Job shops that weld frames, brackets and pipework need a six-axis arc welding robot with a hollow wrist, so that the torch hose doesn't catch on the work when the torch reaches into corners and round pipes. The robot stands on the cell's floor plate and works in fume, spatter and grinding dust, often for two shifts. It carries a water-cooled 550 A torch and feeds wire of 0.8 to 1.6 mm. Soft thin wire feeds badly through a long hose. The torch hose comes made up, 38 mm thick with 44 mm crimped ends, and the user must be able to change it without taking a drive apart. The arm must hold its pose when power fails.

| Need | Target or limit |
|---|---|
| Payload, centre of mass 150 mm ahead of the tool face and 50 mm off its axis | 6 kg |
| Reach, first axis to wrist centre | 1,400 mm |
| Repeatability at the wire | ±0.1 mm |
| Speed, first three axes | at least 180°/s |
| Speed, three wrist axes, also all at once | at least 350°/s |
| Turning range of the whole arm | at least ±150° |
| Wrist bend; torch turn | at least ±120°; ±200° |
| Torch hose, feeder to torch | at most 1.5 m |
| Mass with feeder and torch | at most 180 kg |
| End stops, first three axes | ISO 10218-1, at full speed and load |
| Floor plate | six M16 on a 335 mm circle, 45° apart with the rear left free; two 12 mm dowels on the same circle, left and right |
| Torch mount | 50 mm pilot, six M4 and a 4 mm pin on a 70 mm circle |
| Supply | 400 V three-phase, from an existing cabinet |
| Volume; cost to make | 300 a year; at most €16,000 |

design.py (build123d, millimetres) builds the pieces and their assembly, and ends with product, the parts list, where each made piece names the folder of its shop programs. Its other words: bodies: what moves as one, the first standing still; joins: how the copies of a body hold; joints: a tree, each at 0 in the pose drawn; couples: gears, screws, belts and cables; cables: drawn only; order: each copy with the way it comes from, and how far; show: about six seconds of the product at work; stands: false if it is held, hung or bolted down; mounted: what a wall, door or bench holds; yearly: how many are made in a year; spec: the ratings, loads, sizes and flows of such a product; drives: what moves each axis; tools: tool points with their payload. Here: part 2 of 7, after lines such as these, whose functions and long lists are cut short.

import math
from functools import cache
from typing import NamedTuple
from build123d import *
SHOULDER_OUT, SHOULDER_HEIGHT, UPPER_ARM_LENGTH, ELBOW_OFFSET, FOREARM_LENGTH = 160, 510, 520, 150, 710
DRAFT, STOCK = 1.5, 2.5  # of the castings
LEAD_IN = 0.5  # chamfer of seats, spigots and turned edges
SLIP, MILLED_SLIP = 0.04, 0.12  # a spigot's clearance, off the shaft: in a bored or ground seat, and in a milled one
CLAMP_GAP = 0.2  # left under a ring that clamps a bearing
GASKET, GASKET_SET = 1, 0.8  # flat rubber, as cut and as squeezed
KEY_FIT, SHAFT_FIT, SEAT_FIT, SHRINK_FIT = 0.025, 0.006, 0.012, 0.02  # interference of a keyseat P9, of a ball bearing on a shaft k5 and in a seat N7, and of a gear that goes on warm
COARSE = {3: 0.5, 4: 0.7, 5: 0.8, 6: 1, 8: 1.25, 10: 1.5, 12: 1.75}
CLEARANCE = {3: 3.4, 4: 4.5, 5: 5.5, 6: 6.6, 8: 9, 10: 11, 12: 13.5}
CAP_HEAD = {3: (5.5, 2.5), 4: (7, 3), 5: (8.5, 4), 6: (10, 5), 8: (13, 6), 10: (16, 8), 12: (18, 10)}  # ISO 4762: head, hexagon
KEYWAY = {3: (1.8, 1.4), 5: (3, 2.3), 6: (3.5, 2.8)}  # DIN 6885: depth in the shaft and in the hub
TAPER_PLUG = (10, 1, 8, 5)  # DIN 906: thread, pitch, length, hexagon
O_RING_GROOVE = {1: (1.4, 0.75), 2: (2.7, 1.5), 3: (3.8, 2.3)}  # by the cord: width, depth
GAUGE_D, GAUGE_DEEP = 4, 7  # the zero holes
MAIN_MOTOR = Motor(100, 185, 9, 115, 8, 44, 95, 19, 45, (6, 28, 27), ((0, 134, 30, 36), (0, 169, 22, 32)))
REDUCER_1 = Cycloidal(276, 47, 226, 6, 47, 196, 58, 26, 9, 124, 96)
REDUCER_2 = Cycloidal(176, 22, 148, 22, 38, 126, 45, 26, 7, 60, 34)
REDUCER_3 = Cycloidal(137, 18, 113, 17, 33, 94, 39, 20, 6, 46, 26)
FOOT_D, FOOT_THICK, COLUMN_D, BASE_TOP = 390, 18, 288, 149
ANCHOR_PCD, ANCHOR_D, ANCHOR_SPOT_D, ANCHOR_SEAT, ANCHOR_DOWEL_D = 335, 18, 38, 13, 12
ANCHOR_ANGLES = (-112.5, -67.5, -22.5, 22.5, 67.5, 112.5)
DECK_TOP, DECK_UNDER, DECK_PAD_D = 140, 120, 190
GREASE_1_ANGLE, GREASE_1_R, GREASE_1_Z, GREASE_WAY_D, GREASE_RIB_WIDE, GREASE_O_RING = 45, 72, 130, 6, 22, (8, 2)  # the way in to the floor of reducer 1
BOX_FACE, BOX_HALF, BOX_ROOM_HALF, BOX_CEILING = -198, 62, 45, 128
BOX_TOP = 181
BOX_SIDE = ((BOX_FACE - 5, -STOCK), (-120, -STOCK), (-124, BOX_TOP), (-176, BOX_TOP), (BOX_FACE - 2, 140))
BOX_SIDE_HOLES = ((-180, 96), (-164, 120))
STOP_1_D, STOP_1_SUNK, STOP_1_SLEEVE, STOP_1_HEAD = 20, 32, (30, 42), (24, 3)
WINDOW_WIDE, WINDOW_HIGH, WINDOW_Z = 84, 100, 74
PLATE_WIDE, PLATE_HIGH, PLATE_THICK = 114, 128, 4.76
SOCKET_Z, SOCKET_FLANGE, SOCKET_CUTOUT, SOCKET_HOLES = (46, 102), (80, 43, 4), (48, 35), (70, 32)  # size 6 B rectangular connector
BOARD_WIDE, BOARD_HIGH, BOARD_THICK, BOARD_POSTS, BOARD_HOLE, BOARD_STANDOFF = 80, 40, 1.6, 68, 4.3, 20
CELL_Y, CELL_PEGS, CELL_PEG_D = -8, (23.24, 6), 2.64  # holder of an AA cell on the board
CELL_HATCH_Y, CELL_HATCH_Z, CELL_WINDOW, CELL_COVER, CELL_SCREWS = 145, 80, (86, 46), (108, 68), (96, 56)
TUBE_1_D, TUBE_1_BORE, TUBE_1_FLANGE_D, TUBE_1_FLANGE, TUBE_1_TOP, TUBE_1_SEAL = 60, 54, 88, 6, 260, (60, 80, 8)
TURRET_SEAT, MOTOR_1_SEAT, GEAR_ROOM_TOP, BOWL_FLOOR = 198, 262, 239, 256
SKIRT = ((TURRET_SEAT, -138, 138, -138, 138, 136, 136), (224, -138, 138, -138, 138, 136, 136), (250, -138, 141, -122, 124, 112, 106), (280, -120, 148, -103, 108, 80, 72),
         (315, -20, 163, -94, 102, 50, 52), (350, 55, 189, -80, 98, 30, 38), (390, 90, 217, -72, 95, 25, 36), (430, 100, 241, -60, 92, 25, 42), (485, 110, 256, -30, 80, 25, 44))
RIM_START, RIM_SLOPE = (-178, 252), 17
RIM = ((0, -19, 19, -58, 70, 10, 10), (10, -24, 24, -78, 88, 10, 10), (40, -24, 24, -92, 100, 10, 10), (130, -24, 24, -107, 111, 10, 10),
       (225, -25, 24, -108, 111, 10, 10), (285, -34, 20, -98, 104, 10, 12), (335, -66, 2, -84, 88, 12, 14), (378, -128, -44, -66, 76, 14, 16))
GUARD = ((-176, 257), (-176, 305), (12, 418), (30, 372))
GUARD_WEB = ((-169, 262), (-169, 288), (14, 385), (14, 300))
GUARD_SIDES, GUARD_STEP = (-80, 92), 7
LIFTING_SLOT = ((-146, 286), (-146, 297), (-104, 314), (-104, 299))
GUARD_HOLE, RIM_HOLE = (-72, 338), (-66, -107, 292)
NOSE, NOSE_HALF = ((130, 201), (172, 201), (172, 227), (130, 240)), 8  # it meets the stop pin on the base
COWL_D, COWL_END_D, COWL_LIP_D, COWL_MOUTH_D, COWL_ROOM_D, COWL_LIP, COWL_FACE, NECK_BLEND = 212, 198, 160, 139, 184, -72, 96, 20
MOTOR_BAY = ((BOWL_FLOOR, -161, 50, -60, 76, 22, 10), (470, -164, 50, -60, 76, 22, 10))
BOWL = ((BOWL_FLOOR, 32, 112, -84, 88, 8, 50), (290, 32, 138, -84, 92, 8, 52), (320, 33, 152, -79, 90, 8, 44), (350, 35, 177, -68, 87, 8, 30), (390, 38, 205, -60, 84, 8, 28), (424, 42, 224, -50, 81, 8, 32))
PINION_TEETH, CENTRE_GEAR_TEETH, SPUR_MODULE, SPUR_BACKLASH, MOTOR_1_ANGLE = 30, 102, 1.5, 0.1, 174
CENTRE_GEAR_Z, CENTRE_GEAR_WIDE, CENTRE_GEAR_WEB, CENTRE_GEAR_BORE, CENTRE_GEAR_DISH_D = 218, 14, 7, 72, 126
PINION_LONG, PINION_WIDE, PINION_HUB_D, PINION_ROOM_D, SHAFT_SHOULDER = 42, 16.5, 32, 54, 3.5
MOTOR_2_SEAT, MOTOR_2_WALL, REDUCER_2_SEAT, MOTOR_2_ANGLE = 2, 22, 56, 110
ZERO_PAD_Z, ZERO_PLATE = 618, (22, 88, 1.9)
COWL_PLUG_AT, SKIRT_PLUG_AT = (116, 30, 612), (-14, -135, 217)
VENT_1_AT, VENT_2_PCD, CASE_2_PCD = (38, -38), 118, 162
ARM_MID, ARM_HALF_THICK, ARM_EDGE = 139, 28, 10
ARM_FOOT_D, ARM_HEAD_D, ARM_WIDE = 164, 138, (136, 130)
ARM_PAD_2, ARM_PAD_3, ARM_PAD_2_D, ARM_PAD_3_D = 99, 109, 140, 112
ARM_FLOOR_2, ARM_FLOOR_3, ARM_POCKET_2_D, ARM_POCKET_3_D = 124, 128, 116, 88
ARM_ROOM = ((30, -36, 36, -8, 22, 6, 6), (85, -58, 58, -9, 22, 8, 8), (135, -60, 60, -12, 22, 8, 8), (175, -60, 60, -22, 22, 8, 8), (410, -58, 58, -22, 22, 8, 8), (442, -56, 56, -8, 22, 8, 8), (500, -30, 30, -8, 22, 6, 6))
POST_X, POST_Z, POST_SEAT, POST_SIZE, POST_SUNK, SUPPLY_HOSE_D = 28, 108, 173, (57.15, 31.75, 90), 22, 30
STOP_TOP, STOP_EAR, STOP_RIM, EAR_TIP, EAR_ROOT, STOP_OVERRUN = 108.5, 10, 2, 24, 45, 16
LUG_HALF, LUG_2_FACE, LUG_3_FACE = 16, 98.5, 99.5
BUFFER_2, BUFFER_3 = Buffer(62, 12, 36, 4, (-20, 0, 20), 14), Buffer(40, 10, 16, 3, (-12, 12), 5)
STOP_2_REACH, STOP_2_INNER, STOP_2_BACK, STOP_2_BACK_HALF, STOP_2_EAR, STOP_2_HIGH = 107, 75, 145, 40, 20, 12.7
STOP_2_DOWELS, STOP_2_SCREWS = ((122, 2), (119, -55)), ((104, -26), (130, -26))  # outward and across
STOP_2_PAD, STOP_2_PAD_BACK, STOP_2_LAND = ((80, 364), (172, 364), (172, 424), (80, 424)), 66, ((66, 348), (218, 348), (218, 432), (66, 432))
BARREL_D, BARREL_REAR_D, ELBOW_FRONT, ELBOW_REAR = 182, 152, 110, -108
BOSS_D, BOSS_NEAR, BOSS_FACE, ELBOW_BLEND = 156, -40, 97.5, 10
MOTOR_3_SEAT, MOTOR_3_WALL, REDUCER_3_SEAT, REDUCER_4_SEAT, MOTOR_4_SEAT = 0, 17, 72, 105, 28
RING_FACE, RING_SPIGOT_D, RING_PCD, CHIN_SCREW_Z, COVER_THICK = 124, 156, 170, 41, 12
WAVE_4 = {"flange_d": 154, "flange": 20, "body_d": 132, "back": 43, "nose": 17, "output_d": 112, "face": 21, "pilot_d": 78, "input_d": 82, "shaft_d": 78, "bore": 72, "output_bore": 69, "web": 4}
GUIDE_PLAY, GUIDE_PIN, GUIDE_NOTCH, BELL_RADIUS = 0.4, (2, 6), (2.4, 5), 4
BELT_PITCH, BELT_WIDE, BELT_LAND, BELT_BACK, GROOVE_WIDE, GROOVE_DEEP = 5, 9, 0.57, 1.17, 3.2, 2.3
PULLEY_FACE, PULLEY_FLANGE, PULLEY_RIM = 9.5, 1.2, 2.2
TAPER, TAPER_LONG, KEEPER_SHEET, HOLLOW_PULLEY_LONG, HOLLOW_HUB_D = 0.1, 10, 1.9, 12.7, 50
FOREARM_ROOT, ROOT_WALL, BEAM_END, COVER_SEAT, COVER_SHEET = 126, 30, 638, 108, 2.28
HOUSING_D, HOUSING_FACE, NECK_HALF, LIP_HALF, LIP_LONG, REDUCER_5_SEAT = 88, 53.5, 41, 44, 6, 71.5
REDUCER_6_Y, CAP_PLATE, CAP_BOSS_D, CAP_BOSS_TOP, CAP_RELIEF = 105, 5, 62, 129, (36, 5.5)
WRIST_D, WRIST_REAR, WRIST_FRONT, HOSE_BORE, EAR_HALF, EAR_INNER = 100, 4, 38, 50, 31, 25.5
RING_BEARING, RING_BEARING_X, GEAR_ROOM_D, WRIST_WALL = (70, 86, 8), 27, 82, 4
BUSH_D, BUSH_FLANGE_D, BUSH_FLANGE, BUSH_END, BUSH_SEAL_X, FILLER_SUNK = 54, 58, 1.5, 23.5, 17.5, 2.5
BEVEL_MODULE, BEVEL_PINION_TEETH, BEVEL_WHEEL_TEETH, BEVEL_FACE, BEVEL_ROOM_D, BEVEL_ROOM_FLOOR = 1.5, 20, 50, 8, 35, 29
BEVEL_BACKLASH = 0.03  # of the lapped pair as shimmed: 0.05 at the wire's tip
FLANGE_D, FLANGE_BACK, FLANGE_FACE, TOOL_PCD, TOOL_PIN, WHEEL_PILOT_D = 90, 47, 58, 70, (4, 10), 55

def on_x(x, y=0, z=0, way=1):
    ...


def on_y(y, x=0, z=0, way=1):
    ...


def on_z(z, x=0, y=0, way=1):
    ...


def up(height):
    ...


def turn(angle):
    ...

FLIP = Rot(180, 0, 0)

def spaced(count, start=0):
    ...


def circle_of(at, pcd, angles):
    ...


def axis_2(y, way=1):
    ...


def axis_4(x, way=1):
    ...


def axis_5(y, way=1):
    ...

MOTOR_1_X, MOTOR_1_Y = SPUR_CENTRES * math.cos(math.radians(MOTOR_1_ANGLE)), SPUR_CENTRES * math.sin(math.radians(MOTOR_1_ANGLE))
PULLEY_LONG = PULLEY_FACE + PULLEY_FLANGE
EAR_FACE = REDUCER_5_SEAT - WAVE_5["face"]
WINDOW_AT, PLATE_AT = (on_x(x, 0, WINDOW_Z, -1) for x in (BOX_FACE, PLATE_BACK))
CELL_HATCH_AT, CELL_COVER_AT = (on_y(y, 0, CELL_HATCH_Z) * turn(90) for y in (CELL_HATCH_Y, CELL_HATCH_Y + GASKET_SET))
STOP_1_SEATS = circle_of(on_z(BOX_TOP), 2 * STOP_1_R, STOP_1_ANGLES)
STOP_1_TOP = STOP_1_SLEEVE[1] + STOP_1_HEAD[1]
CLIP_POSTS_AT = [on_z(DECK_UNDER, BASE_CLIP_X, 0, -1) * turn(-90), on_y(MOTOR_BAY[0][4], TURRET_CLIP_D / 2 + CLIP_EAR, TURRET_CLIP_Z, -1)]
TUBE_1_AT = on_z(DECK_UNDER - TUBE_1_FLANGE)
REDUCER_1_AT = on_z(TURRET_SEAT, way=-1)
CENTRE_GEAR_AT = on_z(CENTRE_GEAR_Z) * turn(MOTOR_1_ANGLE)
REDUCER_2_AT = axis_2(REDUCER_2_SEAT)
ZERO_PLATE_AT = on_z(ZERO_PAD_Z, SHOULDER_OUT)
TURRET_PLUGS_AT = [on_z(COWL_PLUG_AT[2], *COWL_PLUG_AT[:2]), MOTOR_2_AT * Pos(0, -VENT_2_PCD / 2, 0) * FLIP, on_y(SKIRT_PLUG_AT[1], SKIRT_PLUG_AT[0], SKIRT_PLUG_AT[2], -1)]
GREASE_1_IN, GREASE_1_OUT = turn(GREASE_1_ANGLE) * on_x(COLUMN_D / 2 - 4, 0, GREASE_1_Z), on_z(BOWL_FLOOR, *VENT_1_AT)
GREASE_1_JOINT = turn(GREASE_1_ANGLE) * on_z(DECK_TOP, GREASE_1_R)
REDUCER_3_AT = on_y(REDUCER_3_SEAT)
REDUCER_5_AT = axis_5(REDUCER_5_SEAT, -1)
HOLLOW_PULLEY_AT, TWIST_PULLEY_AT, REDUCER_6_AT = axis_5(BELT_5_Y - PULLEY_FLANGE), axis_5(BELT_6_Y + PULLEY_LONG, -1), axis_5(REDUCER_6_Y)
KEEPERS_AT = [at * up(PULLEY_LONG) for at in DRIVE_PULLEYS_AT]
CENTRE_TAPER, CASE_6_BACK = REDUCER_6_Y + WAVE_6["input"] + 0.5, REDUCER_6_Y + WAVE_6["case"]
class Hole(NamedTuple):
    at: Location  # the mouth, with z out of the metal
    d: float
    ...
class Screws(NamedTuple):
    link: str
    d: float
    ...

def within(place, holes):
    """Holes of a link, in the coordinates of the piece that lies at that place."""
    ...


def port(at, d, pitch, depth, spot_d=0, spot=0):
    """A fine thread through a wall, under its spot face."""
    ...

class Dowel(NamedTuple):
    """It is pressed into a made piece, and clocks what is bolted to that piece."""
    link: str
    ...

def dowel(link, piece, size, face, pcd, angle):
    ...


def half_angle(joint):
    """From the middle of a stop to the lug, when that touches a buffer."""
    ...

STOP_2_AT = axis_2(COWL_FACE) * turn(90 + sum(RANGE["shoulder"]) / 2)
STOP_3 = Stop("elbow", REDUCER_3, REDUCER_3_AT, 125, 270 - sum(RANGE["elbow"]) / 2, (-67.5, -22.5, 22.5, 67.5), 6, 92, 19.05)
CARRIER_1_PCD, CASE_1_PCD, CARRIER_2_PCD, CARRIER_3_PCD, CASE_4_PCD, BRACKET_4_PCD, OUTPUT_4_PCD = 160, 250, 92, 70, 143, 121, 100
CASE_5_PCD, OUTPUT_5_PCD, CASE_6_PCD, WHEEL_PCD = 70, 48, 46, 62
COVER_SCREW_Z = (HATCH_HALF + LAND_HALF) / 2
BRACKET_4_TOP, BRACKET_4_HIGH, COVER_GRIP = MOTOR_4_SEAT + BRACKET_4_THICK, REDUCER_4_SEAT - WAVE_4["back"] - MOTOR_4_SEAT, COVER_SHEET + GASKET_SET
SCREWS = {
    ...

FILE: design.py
    "Wrist housing screw": Screws("forearm", 6, 25, 13, [on_x(BEAM_END + 13, 65, z) for z in (-15, 0, 15)]),
    "Case 5 screw": Screws("forearm", 3, 20, 14.5, circle_of(REDUCER_5_AT * up(14.5), CASE_5_PCD, range(-100, 101, 40))),
    "Hollow pulley screw": Screws("forearm", 3, 12, HOLLOW_PULLEY_LONG - 5, circle_of(HOLLOW_PULLEY_AT * up(HOLLOW_PULLEY_LONG - 3.5), 36, spaced(4, 45))),
    "Keeper screw": Screws("forearm", 4, 10, KEEPER_SHEET + PULLEY_LONG - TAPER_LONG, [at * up(KEEPER_SHEET) for at in KEEPERS_AT], "ISO7380"),
    "Centre shaft screw": Screws("forearm", 4, 10, PULLEY_LONG - TAPER_LONG, [axis_5(CENTRE_TAPER + PULLEY_LONG)], "ISO7380").on_washers(),
    "Case 6 screw": Screws("forearm", 3, 10, 4.5, circle_of(axis_5(CASE_6_BACK + 4.5), CASE_6_PCD, spaced(4, 45))),
    "Forearm cover screw": Screws("forearm", 3, 8, COVER_GRIP, [on_y(COVER_SEAT + COVER_GRIP, x, side * COVER_SCREW_Z) for x in range(302, 623, 80) for side in (-1, 1)], "ISO7380"),
    "Wrist cover screw": Screws("forearm", 3, 12, CAP_PLATE, circle_of(axis_5(COVER_SEAT + CAP_PLATE), 76, range(-90, 91, 45))
                                + [on_y(COVER_SEAT + CAP_PLATE, BEAM_END + 22, side * COVER_SCREW_Z) for side in (-1, 1)]),
    "Wrist body screw": Screws("wrist", 4, 16, 9, circle_of(on_y(EAR_FACE - 9, way=-1), OUTPUT_5_PCD, spaced(5, 36))),
    "Bearing cap screw": Screws("wrist", 3, 40, WRIST_FRONT + CLAMP_GAP - WRIST_REAR, circle_of(on_x(WRIST_REAR, way=-1), 93, range(54, 307, 42))),
    "Bevel wheel screw": Screws("flange", 3, 20, 15, circle_of(on_x(RING_BEARING_X + 15), WHEEL_PCD, spaced(6))),
    "Collision sensor screw": Screws("flange", 4, 12, 6, circle_of(on_x(FLANGE_FACE + 6), TOOL_PCD, spaced(6, 30))),
}
# Two plugs in the wrist's side shut the ways to its front screws; one fills the bevel gears' room, and one vents it.
FILLERS_AT = [on_y(FILLER_SUNK - WRIST_D / 2, at.position.X, at.position.Z, -1) for at in SCREWS["Wrist body screw"].at if at.position.X > WRIST_REAR]
LARGE_PIN, MEDIUM_PIN, SMALL_PIN, FINE_PIN = (8, 20), (6, 16), (4, 12), (3, 10)
DIAMOND_LAND, DIAMOND_FLANK = 1 / 8, 30  # head of a diamond pin: its lands, of the diameter; the lean of its flats
WRIST_DOWEL_HOLE = (4, 8)  # across, deep
PIN_SLOT = (1, 0.06)  # a dowel's slot is so much longer and wider than the dowel
DIAMOND_PRESS = 0.02  # its shank's interference in an H7 hole (r6)
STOP_PIN, STOP_PIN_LIP, STOP_DOWELS = (16, 28), (12, 1.5), ("Rear stop dowel", "Front stop dowel")  # ISO 8734, hardened; the lip that shuts it in: bore, thick
WRIST_DOWELS_AT = [on_x(BEAM_END, 88, side * 37.5) * turn(90) for side in (-1, 1)]  # the housing has a hole for the first and a slot for the second
DOWELS = {
    "Carrier 1 dowel": dowel("base", "Base", LARGE_PIN, on_z(DECK_TOP), CARRIER_1_PCD, 0),
    "Case 1 dowel": dowel("turret", "Turret", LARGE_PIN, REDUCER_1_AT * turn(-MOTOR_1_ANGLE), CASE_1_PCD, 150),
    "Case 2 dowel": dowel("turret", "Turret", MEDIUM_PIN, REDUCER_2_AT, CASE_2_PCD, 285),
    **{name: Dowel("turret", "Turret", *STOP_PIN, STOP_2_AT * Pos(*at), diamond=False) for name, at in zip(STOP_DOWELS, STOP_2_DOWELS)},
    "Carrier 2 dowel": dowel("upper arm", "Upper arm", LARGE_PIN, on_y(REDUCER_2_SEAT + REDUCER_2.face, way=-1), CARRIER_2_PCD, 0),
    "Carrier 3 dowel": dowel("upper arm", "Upper arm", MEDIUM_PIN, on_y(REDUCER_3_SEAT + REDUCER_3.face, 0, UPPER_ARM_LENGTH, -1), CARRIER_3_PCD, 180),
    "Case 3 dowel": dowel("elbow", "Elbow housing", MEDIUM_PIN, REDUCER_3_AT, STOP_3.pcd, STOP_3.middle + 180),
    "Roll ring dowel": Dowel("elbow", "Elbow housing", *SMALL_PIN, on_x(ELBOW_FRONT, 0, CHIN_SCREW_Z + 0.5) * turn(90), diamond=False),  # in a slot of the ring
    "Case 4 dowel": dowel("elbow", "Roll ring", SMALL_PIN, axis_4(REDUCER_4_SEAT, -1), CASE_4_PCD, 0),
    "Output 4 dowel": dowel("forearm", "Forearm", MEDIUM_PIN, on_x(FOREARM_ROOT, way=-1), OUTPUT_4_PCD - 4, 120),
    "Case 5 dowel": dowel("forearm", "Wrist housing", FINE_PIN, REDUCER_5_AT, CASE_5_PCD, 0),
    "Output 5 dowel": dowel("wrist", "Wrist body", FINE_PIN, on_y(EAR_FACE), OUTPUT_5_PCD, 0),
    "Bevel wheel dowel": dowel("flange", "Tool flange", FINE_PIN, on_x(RING_BEARING_X + CLAMP_GAP, way=-1), WHEEL_PCD, 30),
    "Tool dowel": dowel("flange", "Tool flange", TOOL_PIN, on_x(FLANGE_FACE), TOOL_PCD, 45),
}


def dowel_seats(piece):
    return [pin.seat() for pin in DOWELS.values() if pin.piece == piece]


def gauged(*places):
    return [Hole(at, GAUGE_D, GAUGE_DEEP, "ream") for at in places]


# Each joint has two reamed holes, one in each link. A gauge with two pins drops into both only at the joint's zero
GAUGE_1_ANGLE, GAUGE_4_X, GAUGE_5_X, GAUGE_6_ANGLE = 54, 136, 6, 285
ZERO_HOLES = {
    "Base": gauged(turn(GAUGE_1_ANGLE) * on_x(140, 0, DECK_TOP)),
    "Turret": gauged(turn(GAUGE_1_ANGLE) * on_x(140, 0, 210), on_x(SHOULDER_OUT - 101, 86, SHOULDER_HEIGHT, -1)),
    "Upper arm": gauged(on_x(-ARM_FOOT_D / 2, ARM_MID, 0, -1), on_x(ARM_HEAD_D / 2, ARM_MID, UPPER_ARM_LENGTH)),
    "Elbow housing": gauged(on_x(BOSS_D / 2, 60)),
    "Roll ring": gauged(on_y(BARREL_D / 2, (ELBOW_FRONT + RING_FACE) / 2, ELBOW_OFFSET)),
    "Forearm": gauged(on_y(73, GAUGE_4_X)),
    "Wrist housing": gauged(on_z(HOUSING_D / 2, FOREARM_LENGTH + GAUGE_5_X, 88)),
    "Wrist body": gauged(on_z(EAR_HALF, GAUGE_5_X, 48), on_x(22) * turn(GAUGE_6_ANGLE) * on_x(WRIST_D / 2)),
    "Tool flange": gauged(on_x((FLANGE_BACK + FLANGE_FACE) / 2) * turn(GAUGE_6_ANGLE) * on_x(FLANGE_D / 2)),
}
ROLL_SET_SCREWS_AT = [turn(a) * on_x(WAVE_4["shaft_d"] / 2 + 8, 0, 16) for a in (0, 90)]


def pulley_set_screw_at(bore, length):
    return on_x(-bore / 2 - length, 0, PULLEY_FLANGE + PULLEY_FACE / 2, -1)


# ---------------------------------------------------------------- features

def outline(points):
    """The half section of a round piece about z, from (diameter, z) corners."""
    return Face(Wire.make_polygon([(d / 2, 0, z) for d, z in points]))


def broken(points, size=LEAD_IN):
    """The corners of a half section, listed anticlockwise, with each square outer edge chamfered."""
    out = []
    for a, b, c in zip([points[-1], *points], points, [*points[1:], points[0]]):
        before, after = (Vector((q[0] - p[0]) / 2, q[1] - p[1]) for p, q in ((a, b), (b, c)))
        step = min(size, 0.35 * before.length, 0.35 * after.length)
        u, v = before.normalized() * step, after.normalized() * step
        square = b[0] > 0 and u.cross(v).Z > 0.99 * step * step
        out += [(b[0] - 2 * u.X, b[1] - u.Y), (b[0] + 2 * v.X, b[1] + v.Y)] if square else [b]
    return out


def belled(points):
    """The same as outline, with a quarter circle for the chamfer that is as large as a bell mouth."""
    corners, edges = [Vector(d / 2, 0, z) for d, z in points], []
    for a, b in zip(corners, [*corners[1:], corners[0]]):
        run = b - a
        bell = max(abs(abs(side) - BELL_RADIUS) for side in (run.X, run.Z)) < 1e-6
        edges.append(Edge.make_three_point_arc(a, (a + b) / 2 + Vector(run.Z, 0, -run.X) * (math.sqrt(0.5) - 0.5), b) if bell else Edge.make_line(a, b))
    return Face(Wire(edges))


def spun(points, at=Location()):
    return at * Solid.revolve(outline(points), 360, Axis.Z)


def rod(d, start, end, at=Location()):
    return at * Solid.make_cylinder(d / 2, end - start, Plane.XY.offset(start))


def block(x0, x1, y0, y1, z0, z1):
    return Solid.make_box(x1 - x0, y1 - y0, z1 - z0, Plane((x0, y0, z0)))


def polygon(corners, radius=0):
    faces = (Face(Wire.make_polygon(run)) for run in (corners, corners[::-1]))
    face = next(f for f in faces if f.normal_at().Z > 0)
    return face.fillet_2d(radius, face.vertices()) if radius else face


def oblong(wide, high, radius=0):
    return polygon([(i * wide / 2, j * high / 2) for i, j in ((-1, -1), (1, -1), (1, 1), (-1, 1))], radius)


def disc(d):
    return Face(Wire.make_circle(d / 2))


def hexagon(flats):
    return polygon([Vector(flats / math.sqrt(3), 0).rotate(Axis.Z, a) for a in spaced(6, 30)])


def stadium(long, wide):
    a, r = (long - wide) / 2, wide / 2
    return Face(Wire([Edge.make_line((-a, -r), (a, -r)), Edge.make_three_point_arc((a, -r), (a + r, 0), (a, r)), Edge.make_line((a, r), (-a, r)), Edge.make_three_point_arc((-a, r), (-a - r, 0), (-a, -r))]))


def wrapped(circles):
    """The face inside a string drawn anticlockwise round circles (x, y, radius)."""
    ways = [math.atan2(b[1] - a[1], b[0] - a[0]) - math.acos((a[2] - b[2]) / math.dist(a[:2], b[:2])) for a, b in zip(circles, [*circles[1:], circles[0]])]
    touch = lambda c, t: (c[0] + c[2] * math.cos(t), c[1] + c[2] * math.sin(t))
    edges = []
    for k, c in enumerate(circles):
        sweep_by = (ways[k] - ways[k - 1]) % math.tau
        edges += [Edge.make_three_point_arc(touch(c, ways[k - 1]), touch(c, ways[k - 1] + sweep_by / 2), touch(c, ways[k])), Edge.make_line(touch(c, ways[k]), touch(circles[(k + 1) % len(circles)], ways[k]))]
    return Face(Wire(edges))


def prism(face, start, end, at=Location()):
    return at * Solid.extrude(up(start) * face, (0, 0, end - start))


def drafted(face, low, high, edge=0, at=Location()):
    """A slab that tapers both ways from the parting at z = 0."""
    slab = Solid.extrude_taper(face, (0, 0, high), DRAFT).fuse(Solid.extrude_taper(face, (0, 0, -low), DRAFT).mirror(Plane.XY))
    ends = slab.edges().group_by(Axis.Z)
    return at * (slab.fillet(edge, [*ends[0], *ends[-1]]) if edge else slab)


def side_slab(corners, radius, y0, y1, edge=0, parting=0):
    """The same, for a side view (x, z) of a casting that is pulled along y."""
    return drafted(polygon(corners, radius), parting - y1, parting - y0, edge, on_y(parting, way=-1))


def section(x, y0, y1, z0, z1, r0, r1):
    """A rounded oblong across x, whose sides lean in from z = 0 by the draft."""
    edges, k = [], 1 - math.sqrt(0.5)
    for high, way, (a, ra), (b, rb) in ((z1, 1, (y1, r1), (y0, r0)), (z0, -1, (y0, r0), (y1, r1))):
        ya, yb = (y + sign * (abs(high) - r) * math.tan(math.radians(DRAFT)) for y, r, sign in ((a, ra, -way), (b, rb, way)))
        p = [Vector(x, *q) for q in ((a, 0), (ya, high - way * ra), (ya - way * ra * k, high - way * ra * k), (ya - way * ra, high), (yb + way * rb, high), (yb + way * rb * k, high - way * rb * k), (yb, high - way * rb), (b, 0))]
        edges += [Edge.make_line(p[0], p[1]), Edge.make_three_point_arc(*p[1:4]), Edge.make_line(p[3], p[4]), Edge.make_three_point_arc(*p[4:7]), Edge.make_line(p[6], p[7])]
    return Wire(edges)


def even(rows, count):
    """Rows at even steps, on curves that pass through the given ones and never overshoot them."""
    steps = [math.hypot(b[0] - a[0], max(abs(v - u) for u, v in zip(a[1:5], b[1:5]))) for a, b in zip(rows, rows[1:])]
    rates = [[(v - u) / h for u, v in zip(a, b)] for a, b, h in zip(rows, rows[1:], steps)]
    slopes = [rates[0], *([2 * p * q / (p + q) if p * q > 0 else 0 for p, q in zip(a, b)] for a, b in zip(rates, rates[1:])), rates[-1]]
    for i in range(count):
        s, k = i * sum(steps) / (count - 1), 0
        while k < len(steps) - 1 and s > steps[k]:
            s, k = s - steps[k], k + 1
        t, h = s / steps[k], steps[k]
        yield [(1 + 2 * t) * (1 - t) ** 2 * a + t * (1 - t) ** 2 * h * p + t * t * (3 - 2 * t) * b + t * t * (t - 1) * h * q for a, b, p, q in zip(rows[k], rows[k + 1], slopes[k], slopes[k + 1])]


def lofted(rows, count, at=Plane.XY):
    wires = []
    for x, y0, y1, z0, z1, r0, r1 in even(rows, count):
        fit = min(1, (y1 - y0 - 3) / (r0 + r1))
        wires.append(at * section(x, y0, y1, z0, z1, *(min(r * fit, z1 - 1, -z0 - 1) for r in (r0, r1))))
    return Solid.make_loft(wires)


UPRIGHT = Plane((0, 0, 0), (0, 0, 1), (0, 1, 0))  # rows that climb along z, parted at y = 0


def bored(holes):
    """The metal that these holes take away."""
    solids = []
    for h in holes:
        wide = h.sink or (h.d + 2 * LEAD_IN) * (h.kind == "seat")
        mouth = [(wide, 0), (h.d, (h.d - wide) / 2)] if wide else [(h.d, 0)]
        pilot = [(h.d - h.pitch, -h.depth), (h.d - h.pitch, -h.drilled)] if h.kind == "tap" else []
        solids.append(spun([(0, 0), *mouth, (h.d, -h.depth), *pilot, (0, -h.drilled - 0.3 * h.d * (h.kind == "blind"))], h.at))
    return solids


def key_at(shaft, key):
    """Where a parallel key lies in a shaft along z, toward +x."""
    return Plane((shaft / 2 - KEYWAY[key[0]][0], 0, key[2]), (0, 0, 1), (1, 0, 0)).location


def keyseat(shaft, key):
    return prism(stadium(key[1], key[0] - KEY_FIT), 0, key[0], key_at(shaft, key))


def keyway(bore, wide, start, end):
    return block(0, bore / 2 + KEYWAY[wide][1], -wide / 2, wide / 2, start, end)


def flank(teeth, module, backlash, steps=4):
    """Radius and half angle of an involute tooth, from root to tip."""
    pitch, angle = module * teeth / 2, math.radians(20)
    base, involute = pitch * math.cos(angle), lambda a: math.tan(a) - a
    low = max(base, pitch - 1.25 * module)
    radii = [pitch - 1.25 * module] * (low == base) + [low + (pitch + module - low) * k / steps for k in range(steps + 1)]
    return [(r, (math.pi * module / 2 - backlash) / (2 * pitch) + involute(angle) - involute(math.acos(min(base / r, 1)))) for r in radii]


def gear_face(teeth):
    side, edges = flank(teeth, SPUR_MODULE, SPUR_BACKLASH), []
    spot = lambda r, t: (r * math.cos(t), r * math.sin(t))
    for k in range(teeth):
        t, onward = math.tau * k / teeth, math.tau * (k + 1) / teeth
        rise, fall = [spot(r, t - a) for r, a in side], [spot(r, t + a) for r, a in side[::-1]]
        edges += [Edge.make_spline(rise), Edge.make_line(rise[-1], fall[0]), Edge.make_spline(fall), Edge.make_line(fall[-1], spot(side[0][0], onward - side[0][1]))]
    return Face(Wire(edges))


def bevel_cone(teeth, mate, out, scale=1):
    """Diameter and z of a point that lies so far outside the pitch cone; the apex is at the origin, scale 1 is the heel."""
    cone = math.atan2(teeth, mate)
    return scale * (BEVEL_MODULE * teeth + 2 * out * math.cos(cone)), scale * (BEVEL_MODULE * mate / 2 - out * math.sin(cone))


BEVEL_TOE = 1 - BEVEL_FACE / (BEVEL_MODULE * math.hypot(BEVEL_PINION_TEETH, BEVEL_WHEEL_TEETH) / 2)


def bevel_teeth(teeth, mate, start):
    virtual = teeth / math.cos(math.atan2(teeth, mate))
    side = [(r * math.cos(a) - BEVEL_MODULE * virtual / 2, r * math.sin(a)) for r, a in flank(virtual, BEVEL_MODULE, BEVEL_BACKLASH / 2, 5)]
    side = [(side[0][0] - 0.4, side[0][1]), *side]
    ends = []
    for scale in (0.995, BEVEL_TOE + 0.005):
        corners = [(*bevel_cone(teeth, mate, out, scale), way * across * scale) for way, run in ((-1, side), (1, side[::-1])) for out, across in run]
        ends.append(Wire.make_polygon([(d / 2, y, z) for d, z, y in corners]))
    tooth = Solid.make_loft(ends, ruled=True)
    return [turn(a) * tooth for a in spaced(teeth, start)]


def pulley_d(teeth):
    return teeth * BELT_PITCH / math.pi - 2 * BELT_LAND


def grooves(teeth, start, end):
    groove = prism(stadium(2 * GROOVE_DEEP + 2, GROOVE_WIDE), start, end, Pos(pulley_d(teeth) / 2 + 1, 0, 0))
    return [turn(a) * groove for a in spaced(teeth)]


def race(d, z, size):
    """A row of rollers or balls, drawn as a ridge on the inner ring or as its track in the outer."""
    return [(d, z - size), (d + 2 * size, z), (d, z + size)]


# ---------------------------------------------------------------- base

@cache
def base_blank():
    with BuildPart() as blank:
        with BuildSketch(Plane.XZ) as side:
            Polygon((0, -STOCK), (FOOT_D / 2, -STOCK), (FOOT_D / 2 - 0.6, FOOT_THICK - 1), (COLUMN_D / 2, FOOT_THICK + 2), (COLUMN_D / 2 - 5, BASE_TOP + STOCK), (0, BASE_TOP + STOCK), align=None)
            fillet([v for v in side.vertices() if v.X == COLUMN_D / 2], 12)
            fillet(side.vertices().sort_by(Axis.X)[-2], 5)
        revolve(axis=Axis.Z)
        box = prism(polygon(BOX_SIDE), -BOX_HALF - 1, BOX_HALF + 1, on_y(0, way=-1))
        add(box & Solid.extrude_taper(up(-STOCK) * oblong(2 * FOOT_D, 2 * BOX_HALF), (0, 0, 200), 1.1))
        add(spun([(0, BASE_TOP + STOCK), (COLUMN_D - 9, BASE_TOP + STOCK), (COLUMN_D - 7, BOX_TOP + 5), (0, BOX_TOP + 5)]), mode=Mode.SUBTRACT)
        add(Solid.extrude_taper(Pos(0, CELL_HATCH_Y - 10, 0) * oblong(CELL_COVER[1] + 16, 32, 12), (0, 0, CELL_HATCH_Z + CELL_COVER[0] / 2 + 2), DRAFT))  # pad of the cell's hatch
    return blank.part


@cache
def base_room():
    with BuildPart() as room:
        with BuildSketch(Plane.XZ) as side:
            Polygon((0, -40), (COLUMN_D / 2 - 11, -40), (COLUMN_D / 2 - 9, -STOCK), (COLUMN_D / 2 - 13, DECK_TOP - 4), (DECK_PAD_D / 2 + 12, DECK_TOP - 4), (DECK_PAD_D / 2 - 1, DECK_UNDER - STOCK),
                    (TUBE_1_D / 2 - 4, DECK_UNDER - STOCK), (TUBE_1_D / 2 - 4, BASE_TOP), (TUBE_1_D / 2 - 5, BASE_TOP + 30), (0, BASE_TOP + 30), align=None)
            fillet([v for v in side.vertices() if v.Y == DECK_TOP - 4], 7)
        revolve(axis=Axis.Z)
        add(drafted(Pos(BOX_FACE + 48, 0) * oblong(80, 2 * BOX_ROOM_HALF + 6, 9), -30, BOX_CEILING + STOCK, 5, up(-STOCK)))
        rib = oblong(COLUMN_D / 2 - GREASE_1_R, GREASE_RIB_WIDE)
        add(turn(GREASE_1_ANGLE) * on_z(DECK_UNDER + 0.5, (COLUMN_D / 2 + GREASE_1_R) / 2) * Solid.extrude_taper(rib, (0, 0, DECK_TOP - DECK_UNDER), -8), mode=Mode.SUBTRACT)  # for the grease way
    return room.part

def base_holes():
    return [
        Hole(on_z(BOX_TOP), COLUMN_D - 3, BOX_TOP - BASE_TOP, "bore"),
        Hole(on_z(BASE_TOP), REDUCER_1.carrier_d, BASE_TOP - DECK_TOP, "seat"),
        Hole(on_z(DECK_UNDER - STOCK - 1, way=-1), DECK_PAD_D + 8, STOCK + 1, "bore"),
        Hole(on_z(DECK_UNDER, way=-1), TUBE_1_D, DECK_TOP - DECK_UNDER, "seat"),
        *(Hole(at, ANCHOR_SPOT_D, 30, "spot") for at in circle_of(on_z(ANCHOR_SEAT + 30), ANCHOR_PCD, ANCHOR_ANGLES)),
        *(Hole(at, ANCHOR_D, ANCHOR_SEAT) for at in circle_of(on_z(0, way=-1), ANCHOR_PCD, ANCHOR_ANGLES)),
        *(Hole(at, ANCHOR_DOWEL_D, FOOT_THICK + 3, "ream") for at in circle_of(on_z(0, way=-1), ANCHOR_PCD, (90, 270))),
        *SCREWS["Carrier 1 screw"].clearance(), *SCREWS["Guide tube screw"].tapped(), *SCREWS["Connector plate screw"].tapped(),
        *SCREWS["Base earth screw"].tapped(), Hole(CLIP_POSTS_AT[0], 6, 12, "tap", COARSE[6]),
        *SCREWS["Cell cover screw"].tapped(), *dowel_seats("Base"),
        *(Hole(at * up(-STOP_1_SUNK), 8, 14.5, "tap", COARSE[8]) for at in STOP_1_SEATS),
        Hole(GREASE_1_JOINT, GREASE_O_RING[0] + 2 * GREASE_O_RING[1], O_RING_GROOVE[GREASE_O_RING[1]][1], "spot"), Hole(GREASE_1_JOINT, GREASE_WAY_D, DECK_TOP - GREASE_1_Z),
    ]


def grease_way():
    """It is drilled from the column's side to just past the hole under reducer 1."""
    d, pitch, length, _ = TAPER_PLUG
    return [Hole(GREASE_1_IN * up(1), d, length + 4, "tap", pitch), Hole(GREASE_1_IN, GREASE_WAY_D + 1, COLUMN_D / 2 - GREASE_1_R, "blind")]


def anchor_slot():
    """Each spot face is open to the rim."""
    return Pos(ANCHOR_PCD / 2 + ANCHOR_SPOT_D / 2, 0, ANCHOR_SEAT) * oblong(ANCHOR_SPOT_D, ANCHOR_SPOT_D)


def box_side_holes():
    return [Hole(on_y(-BOX_HALF + 1.5, x, z, -1), 5, 7, "tap", COARSE[5]) for x, z in BOX_SIDE_HOLES]


def stop_1_seats():
    return [Hole(at, STOP_1_D, STOP_1_SUNK, "seat") for at in STOP_1_SEATS]


def cell_pad():
    return CELL_HATCH_AT * Pos(-3, 0, 0) * oblong(CELL_COVER[0] + 14, CELL_COVER[1] + 28, 9)


def make_base():
    with BuildPart() as base:
        add(base_blank())
        add(base_room(), mode=Mode.SUBTRACT)
        add([block(-250, 250, -250, 250, -10, 0), block(-250, BOX_FACE, -100, 100, 0, 200)], mode=Mode.SUBTRACT)
        extrude(WINDOW_AT * oblong(WINDOW_WIDE, WINDOW_HIGH, 9), -16, mode=Mode.SUBTRACT)
        extrude(cell_pad(), 12, mode=Mode.SUBTRACT)
        extrude(CELL_HATCH_AT * oblong(*CELL_WINDOW, 7), -20, mode=Mode.SUBTRACT)
        add(bored(base_holes() + box_side_holes() + stop_1_seats() + grease_way() + ZERO_HOLES["Base"]), mode=Mode.SUBTRACT)
        extrude([turn(a) * anchor_slot() for a in ANCHOR_ANGLES], FOOT_THICK, mode=Mode.SUBTRACT)
    return base.part


TURRET_STOP = broken([(CLEARANCE[8], -STOP_1_SUNK), (STOP_1_D - SLIP, -STOP_1_SUNK), (STOP_1_D - SLIP, STOP_1_SLEEVE[1]), (STOP_1_HEAD[0], STOP_1_SLEEVE[1]), (STOP_1_HEAD[0], STOP_1_TOP),
                      (CAP_HEAD[8][0] + 1, STOP_1_TOP), (CAP_HEAD[8][0] + 1, STOP_1_TOP - 9), (CLEARANCE[8], STOP_1_TOP - 9)])


def make_turret_stop():
    with BuildPart() as pin:
        revolve(outline(TURRET_STOP), Axis.Z)
    return pin.part


def make_cell_cover():
    with BuildPart() as cover:
        extrude(oblong(*CELL_COVER, 4), COVER_SHEET)
        add(bored(within(CELL_COVER_AT, SCREWS["Cell cover screw"].clearance() + SCREWS["Standoff screw"].clearance())), mode=Mode.SUBTRACT)
    return cover.part


def make_cell_gasket():
    with BuildPart() as gasket:
        with BuildSketch():
            RectangleRounded(*CELL_COVER, 4)
            RectangleRounded(*CELL_WINDOW, 7, mode=Mode.SUBTRACT)
        extrude(amount=GASKET)
        add(bored(within(CELL_HATCH_AT, SCREWS["Cell cover screw"].clearance())), mode=Mode.SUBTRACT)
    return gasket.part


def connector_plate_holes():
    return within(PLATE_AT, SCREWS["Connector plate screw"].clearance() + SCREWS["Socket screw"].tapped(PLATE_THICK))


def make_connector_plate():
    with BuildPart() as plate:
        with BuildSketch():
            RectangleRounded(PLATE_WIDE, PLATE_HIGH, 5)
            with Locations([(0, z - WINDOW_Z) for z in SOCKET_Z]):
                RectangleRounded(*SOCKET_CUTOUT, 2, mode=Mode.SUBTRACT)
        extrude(amount=PLATE_THICK)
        add(bored(connector_plate_holes()), mode=Mode.SUBTRACT)
    return plate.part


def make_connector_gasket():
    with BuildPart() as gasket:
        with BuildSketch():
            RectangleRounded(PLATE_WIDE, PLATE_HIGH, 5)
            RectangleRounded(WINDOW_WIDE, WINDOW_HIGH, 9, mode=Mode.SUBTRACT)
        extrude(amount=GASKET)
        add(bored(within(WINDOW_AT, SCREWS["Connector plate screw"].clearance())), mode=Mode.SUBTRACT)
    return gasket.part


def make_backup_board():
    with BuildPart() as board:
        with BuildSketch():
            Rectangle(BOARD_WIDE, BOARD_HIGH)
            with GridLocations(BOARD_POSTS, 1, 2, 1):
                Circle(BOARD_HOLE / 2, mode=Mode.SUBTRACT)
            with Locations([(side * CELL_PEGS[0], CELL_Y - side * CELL_PEGS[1]) for side in (-1, 1)]):
                Circle(CELL_PEG_D / 2, mode=Mode.SUBTRACT)
        extrude(amount=BOARD_THICK)
    return board.part


TUBE_1_LONG = TUBE_1_TOP - DECK_UNDER + TUBE_1_FLANGE
GUIDE_TUBE_1 = broken([(TUBE_1_BORE, 0), (TUBE_1_FLANGE_D, 0), (TUBE_1_FLANGE_D, TUBE_1_FLANGE), (TUBE_1_D - SLIP, TUBE_1_FLANGE), (TUBE_1_D - SLIP, TUBE_1_LONG), (TUBE_1_BORE, TUBE_1_LONG)], 1)


def turret_tube_holes():
    return within(TUBE_1_AT, SCREWS["Guide tube screw"].clearance())


def make_turret_tube():
    with BuildPart() as tube:
        revolve(outline(GUIDE_TUBE_1), Axis.Z)
        add(bored(turret_tube_holes()), mode=Mode.SUBTRACT)
    return tube.part


# ---------------------------------------------------------------- turret

def stop_2_pad():
    """The thick place in the neck that bears the shoulder's stop."""
    return Solid.extrude_taper(on_y(COWL_FACE + STOCK, way=-1) * polygon(STOP_2_PAD, 10), (0, STOP_2_PAD_BACK - COWL_FACE - STOCK, 0), -DRAFT)


def stop_2_land():
    return on_y(COWL_FACE, way=-1) * polygon(STOP_2_LAND, 16)


@cache
def turret_blank():
    slope, beyond = math.radians(RIM_SLOPE), COWL_FACE + 2 * NECK_BLEND
    with BuildPart() as blank:
        with BuildSketch(Plane((SHOULDER_OUT, 0, SHOULDER_HEIGHT), (0, 0, 1), (-1, 0, 0))):
            with BuildLine():
                Polyline((COWL_D / 2, 0), (COWL_END_D / 2 - 2, beyond), (0, beyond), (0, COWL_LIP), (COWL_LIP_D / 2, COWL_LIP))
                Spline((COWL_LIP_D / 2, COWL_LIP), (COWL_LIP_D / 2 + 11, COWL_LIP + 9), (COWL_D / 2 - 5, COWL_LIP / 2), (COWL_D / 2, 0), tangents=[(1, 0), (0.03, 1)])
            make_face()
        revolve(axis=Axis((SHOULDER_OUT, 0, SHOULDER_HEIGHT), (0, 1, 0)))
        add(lofted(SKIRT, 34, UPRIGHT))
        fillet(blank.edges(Select.NEW), NECK_BLEND)
        add(rod(COWL_D + 2 * NECK_BLEND, COWL_FACE + STOCK, beyond + 1, axis_2(0)), mode=Mode.SUBTRACT)
        add(lofted(RIM, 20, Plane((RIM_START[0], 0, RIM_START[1]), (math.cos(slope), 0, math.sin(slope)), (0, 1, 0))))
        add(side_slab(GUARD, 10, *GUARD_SIDES, edge=5))
        add(side_slab(GUARD_WEB, 8, GUARD_SIDES[0] + GUARD_STEP, GUARD_SIDES[1] - GUARD_STEP))
        add([side_slab(NOSE, 4, -NOSE_HALF, NOSE_HALF), stop_2_pad()])
        add(side_slab([(SHOULDER_OUT + x, z) for x, z in ((-20, 590), (20, 590), (14, ZERO_PAD_Z + STOCK), (-14, ZERO_PAD_Z + STOCK))], 0, -47, 47))
        add(side_slab([(COWL_PLUG_AT[0] + x, z) for x, z in ((-13, 585), (13, 595), (11, COWL_PLUG_AT[2] + STOCK), (-11, COWL_PLUG_AT[2] + STOCK))], 4, -8, COWL_PLUG_AT[1] + 13))
        add(on_y(MOTOR_BAY[0][3] + 4, way=-1) * Solid.extrude_taper(polygon(LIFTING_SLOT), (0, 0, 50), -2), mode=Mode.SUBTRACT)
    return blank.part


@cache
def turret_rooms():
    """The gear room, the motor bay, the bowl and the cowl's hollow, as the cores leave them."""
    spigot, case = REDUCER_1.spigot_d - 2 * STOCK, REDUCER_2.spigot_d - 2 * STOCK
    gears = spun([(0, TURRET_SEAT - 12), (spigot, TURRET_SEAT - 12), (spigot - 4, 220), (172, GEAR_ROOM_TOP), (TUBE_1_D - 2, GEAR_ROOM_TOP), (TUBE_1_D - 2, MOTOR_1_SEAT + 8), (0, MOTOR_1_SEAT + 8)])
    pad = prism(oblong(MAIN_MOTOR.frame + 4, MAIN_MOTOR.frame + 4, 18), BOWL_FLOOR - 2, MOTOR_1_SEAT + STOCK, Pos(MOTOR_1_X, MOTOR_1_Y, 0))
    bay, bowl = lofted(MOTOR_BAY, 2, UPRIGHT), lofted(BOWL, 10, UPRIGHT)
    counterbore, pilot = REDUCER_2.flange_d + 2 - 2 * STOCK, MAIN_MOTOR.pilot - 2 * STOCK
    cowl = spun([(0, COWL_LIP - 40), (COWL_MOUTH_D, COWL_LIP - 40), (COWL_MOUTH_D + 2, COWL_LIP + 13), (COWL_ROOM_D - 14, -44), (COWL_ROOM_D, -20), (COWL_ROOM_D, -12), (COWL_ROOM_D - 12, -5), (140, -5), (132, MOTOR_2_SEAT - STOCK),
                 (pilot, MOTOR_2_SEAT - STOCK), (pilot, MOTOR_2_SEAT + MOTOR_2_WALL), (case - 10, MOTOR_2_SEAT + MOTOR_2_WALL), (case, 29), (case, REDUCER_2_SEAT + STOCK), (counterbore, REDUCER_2_SEAT + STOCK), (counterbore, COWL_FACE + STOCK), (counterbore - 3, COWL_FACE + 45), (0, COWL_FACE + 45)], axis_2(0))
    passage = prism(oblong(84, 40, 14), 385, 450, Pos(SHOULDER_OUT - 12, -28, 0))
    return gears, bay.cut(pad), bowl.cut(pad, rod(COWL_D - 3, -100, 120, axis_2(0)), stop_2_pad()).fuse(passage), cowl


def motor_1_pad():
    return on_z(MOTOR_1_SEAT, MOTOR_1_X, MOTOR_1_Y) * oblong(MAIN_MOTOR.frame + 6, MAIN_MOTOR.frame + 6, 19)


def turret_holes():
    seat = on_z(MOTOR_1_SEAT, MOTOR_1_X, MOTOR_1_Y)
    return [
        Hole(on_z(TURRET_SEAT, way=-1), REDUCER_1.spigot_d, REDUCER_1.back + 2, "seat"), *SCREWS["Case 1 screw"].tapped(),
        Hole(seat, MAIN_MOTOR.pilot, 4, "seat"), Hole(seat * up(-4), PINION_ROOM_D, MOTOR_1_SEAT - TURRET_SEAT - 10, "bore"), *SCREWS["Motor 1 screw"].tapped(),
        Hole(on_z(GEAR_ROOM_TOP, way=-1), TUBE_1_SEAL[1], TUBE_1_SEAL[2], "seat"), Hole(on_z(GEAR_ROOM_TOP + TUBE_1_SEAL[2], way=-1), TUBE_1_D + 4, 10, "bore"),
        Hole(axis_2(COWL_FACE), REDUCER_2.flange_d + 2, COWL_FACE - REDUCER_2_SEAT, "bore"), Hole(REDUCER_2_AT, REDUCER_2.spigot_d, REDUCER_2.back + 2, "seat"),
        *SCREWS["Case 2 screw"].tapped(), *SCREWS["Stop 2 screw"].tapped(),
        Hole(axis_2(MOTOR_2_SEAT - 8, -1), 136, 8, "bore"), Hole(axis_2(MOTOR_2_SEAT, -1), MAIN_MOTOR.pilot, MOTOR_2_WALL, "seat"), *SCREWS["Motor 2 screw"].tapped(),
        *SCREWS["Zero plate screw"].tapped(),
        *port(TURRET_PLUGS_AT[0], 10, 1, 54, 17, 5), *port(TURRET_PLUGS_AT[1], 10, 1, MOTOR_2_WALL + 1), *port(TURRET_PLUGS_AT[2], 10, 1, 30, 17, 5),
        *port(CLIP_POSTS_AT[1] * FLIP * up(14), 6, COARSE[6], 14.5, 10, 22), *dowel_seats("Turret"),
        Hole(on_y(GUARD_SIDES[0], *GUARD_HOLE, -1), 8, 12, "tap", COARSE[8]), Hole(on_y(RIM_HOLE[1], RIM_HOLE[0], RIM_HOLE[2], -1), 6, 12, "tap", COARSE[6]),
    ]


def vent_1():
    return port(GREASE_1_OUT, *TAPER_PLUG[:2], BOWL_FLOOR - GEAR_ROOM_TOP)


def make_turret():
    with BuildPart() as turret:
        add(turret_blank())
        for room in turret_rooms():
            add(room, mode=Mode.SUBTRACT)
        add(rod(COWL_D + 2 * NECK_BLEND, COWL_FACE, COWL_FACE + 10, axis_2(0)), mode=Mode.SUBTRACT)
        extrude(motor_1_pad(), STOCK + 1, mode=Mode.SUBTRACT)
        extrude(stop_2_land(), -14, mode=Mode.SUBTRACT)
        extrude(ZERO_PLATE_AT * oblong(40, 110), 10, mode=Mode.SUBTRACT)
        add(bored(turret_holes() + vent_1() + ZERO_HOLES["Turret"]), mode=Mode.SUBTRACT)
    return turret.part


CENTRE_GEAR_D, PINION_D = (SPUR_MODULE * (teeth + 2) for teeth in (CENTRE_GEAR_TEETH, PINION_TEETH))
CENTRE_GEAR = broken([(CENTRE_GEAR_BORE, 0), (CENTRE_GEAR_D, 0), (CENTRE_GEAR_D, CENTRE_GEAR_WIDE), (CENTRE_GEAR_DISH_D, CENTRE_GEAR_WIDE),
                      (CENTRE_GEAR_DISH_D, CENTRE_GEAR_WEB + 1.5), (CENTRE_GEAR_DISH_D - 3, CENTRE_GEAR_WEB), (CENTRE_GEAR_BORE, CENTRE_GEAR_WEB)])
PINION = broken([(MAIN_MOTOR.shaft, 0), (PINION_HUB_D, 0), (PINION_HUB_D, PINION_LONG - PINION_WIDE - 1.5), (PINION_HUB_D + 3, PINION_LONG - PINION_WIDE),
                 (PINION_D, PINION_LONG - PINION_WIDE), (PINION_D, PINION_LONG), (MAIN_MOTOR.shaft, PINION_LONG)])


def centre_gear_holes():
    return within(CENTRE_GEAR_AT, SCREWS["Centre gear screw"].clearance())


def make_centre_gear():
    with BuildPart() as gear:
        revolve(outline(CENTRE_GEAR), Axis.Z)
        extrude(up(-1) * gear_face(CENTRE_GEAR_TEETH), CENTRE_GEAR_WIDE + 2, dir=(0, 0, 1), mode=Mode.INTERSECT)
        add(bored(centre_gear_holes()), mode=Mode.SUBTRACT)
    return gear.part


def make_pinion():
    with BuildPart() as pinion:
        revolve(outline(PINION), Axis.Z)
        extrude(up(-1) * gear_face(PINION_TEETH), PINION_LONG + 2, dir=(0, 0, 1), mode=Mode.INTERSECT)
        add(keyway(MAIN_MOTOR.shaft, MAIN_MOTOR.key[0], 0, PINION_LONG), mode=Mode.SUBTRACT)
    return pinion.part


ZERO_TICK_END, ZERO_TICKS = 30, [(x, 9 if x == 0 else 5) for x in range(-8, 9, 4)]  # place and length


def zero_plate_holes():
    return within(ZERO_PLATE_AT, SCREWS["Zero plate screw"].clearance())


def make_zero_plate():
    with BuildPart() as plate:
        extrude(oblong(*ZERO_PLATE[:2], 2), ZERO_PLATE[2])
        add(bored(zero_plate_holes()), mode=Mode.SUBTRACT)
        add([block(x - 0.1, x + 0.1, ZERO_TICK_END - long, ZERO_TICK_END, ZERO_PLATE[2] - 0.3, ZERO_PLATE[2]) for x, long in ZERO_TICKS], mode=Mode.SUBTRACT)
    return plate.part


@cache
def stop_outline(stop):
    face, tip, pitch, rim = LUG_HALF + BUFFER_3.high, stop.reach + BUFFER_3.long / 2, stop.pcd / 2, stop.unit.flange_d / 2 + STOP_RIM
    front, end = math.asin(face / pitch), stop.angles[-1] + STOP_OVERRUN
    ear = [(pitch * math.cos(front), face), (tip, face), (tip, face + EAR_TIP), (pitch * math.cos(front + EAR_ROOT / pitch), pitch * math.sin(front + EAR_ROOT / pitch))]
    with BuildSketch() as shape:
        Circle(rim)
        Circle(stop.unit.spigot_d / 2 + 0.5, mode=Mode.SUBTRACT)
        add(polygon([(0, 0), *(Vector(stop.pcd, 0).rotate(Axis.Z, k * end / 2) for k in range(-2, 3))]), mode=Mode.INTERSECT)
        add([turn(way * stop.half_angle) * polygon([(along, -way * across) for along, across in ear]) for way in (-1, 1)])
        fillet([v for v in shape.vertices() if abs(Vector(v).length - rim) < 1e-3 and 1 < abs(math.degrees(math.atan2(v.Y, v.X))) < end - 1], 6.5)
    return shape.sketch.face()


def stop_holes(stop):
    sunk = stop.high - stop.web
    return [h for at in circle_of(up(stop.web), stop.pcd, stop.angles) for h in (Hole(at * up(sunk), stop.screw + 7, sunk, "spot"), Hole(at, stop.screw + 0.4, stop.web))]


def buffer_holes(stop):
    return within(stop.at, SCREWS["Buffer 3 screw"].tapped())


def stop_arc(stop):
    with BuildPart() as arc:
        extrude(stop_outline(stop), stop.high, dir=(0, 0, 1))
        extrude(disc(4 * stop.reach) - disc(stop.unit.flange_d), stop.high - STOP_EAR, dir=(0, 0, 1), mode=Mode.SUBTRACT)
        add(bored(stop_holes(stop) + buffer_holes(stop)), mode=Mode.SUBTRACT)
    return arc.part


@cache
def shoulder_stop_outline():
    face, tip, angle = LUG_HALF + BUFFER_2.high, STOP_2_REACH + BUFFER_2.long / 2, half_angle("shoulder")
    half = [Vector(tip, -face - back).rotate(Axis.Z, angle) for back in (0, STOP_2_EAR)] + [Vector(STOP_2_BACK, STOP_2_BACK_HALF)]
    with BuildSketch() as shape:
        add(polygon([(face / math.sin(math.radians(angle)), 0), *((p.X, -p.Y) for p in half), *((p.X, p.Y) for p in half[::-1])]))
        Circle(STOP_2_INNER, mode=Mode.SUBTRACT)
        fillet([v for v in shape.vertices() if v.X > half[0].X + 1], 8)
    return shape.sketch.face()


def shoulder_stop_holes():
    bore, lip = STOP_PIN_LIP
    dowels = [h for at in STOP_2_DOWELS for h in (Hole(on_z(0, *at, -1), bore, STOP_2_HIGH), Hole(on_z(0, *at, -1), STOP_PIN[0] + SLIP, STOP_2_HIGH - lip, "seat"))]  # a slip fit: the dowels are pressed into the turret only
    return dowels + within(STOP_2_AT, SCREWS["Stop 2 screw"].countersunk() + SCREWS["Buffer 2 screw"].tapped())


def make_shoulder_stop():
    """Two dowels, shut in under it, lead its load into the turret, past the reducer."""
    with BuildPart() as plate:
        extrude(shoulder_stop_outline(), STOP_2_HIGH, dir=(0, 0, 1))
        add(bored(shoulder_stop_holes()), mode=Mode.SUBTRACT)
    return plate.part


def make_elbow_stop():
    return stop_arc(STOP_3)


# ---------------------------------------------------------------- upper arm

@cache
def arm_blank():
    with BuildSketch() as side:
        Circle(ARM_FOOT_D / 2)
        with Locations((0, UPPER_ARM_LENGTH)):
            Circle(ARM_HEAD_D / 2)
        Polygon((-ARM_WIDE[0] / 2, 0), (ARM_WIDE[0] / 2, 0), (ARM_WIDE[1] / 2, UPPER_ARM_LENGTH), (-ARM_WIDE[1] / 2, UPPER_ARM_LENGTH), align=None)
        fillet([v for v in side.vertices() if 10 < v.Y < UPPER_ARM_LENGTH - 10], 200)
    with BuildPart() as blank:
        add(drafted(side.sketch.face(), -ARM_HALF_THICK, ARM_HALF_THICK, ARM_EDGE, on_y(ARM_MID, way=-1)))
        root = ARM_MID - ARM_HALF_THICK + 4
        for z, d, face in ((0, ARM_PAD_2_D, ARM_PAD_2), (UPPER_ARM_LENGTH, ARM_PAD_3_D, ARM_PAD_3)):
            add(on_y(root, 0, z, -1) * Solid.extrude_taper(disc(d), (0, 0, root - face + STOCK), 3))
        for z, long, face in ((STOP_2_REACH - 7, BUFFER_2.long + 14, LUG_2_FACE), (UPPER_ARM_LENGTH - STOP_3.reach, BUFFER_3.long, LUG_3_FACE)):
            add(on_y(root, 0, z, -1) * Solid.extrude_taper(oblong(2 * LUG_HALF + 1, long + 1, 3), (0, 0, root - face), 3))  # the lug that meets the buffers
        add(on_y(ARM_MID + ARM_HALF_THICK - 3, POST_X, POST_Z) * Solid.extrude_taper(oblong(POST_SIZE[0] + 4, POST_SIZE[1] + 6, 5), (0, 0, POST_SEAT + STOCK - ARM_MID - ARM_HALF_THICK + 3), 5))
    return blank.part


@cache
def arm_room():
    pockets = [spun([(0, floor + STOCK), (d + 2, floor + STOCK), (d + 5, ARM_MID + ARM_HALF_THICK), (d + 1, ARM_MID + 70), (0, ARM_MID + 70)], on_y(0, 0, z)) for z, d, floor in ((0, ARM_POCKET_2_D, ARM_FLOOR_2), (UPPER_ARM_LENGTH, ARM_POCKET_3_D, ARM_FLOOR_3))]
    return lofted(ARM_ROOM, 48, UPRIGHT.offset(ARM_MID)).fuse(*pockets)
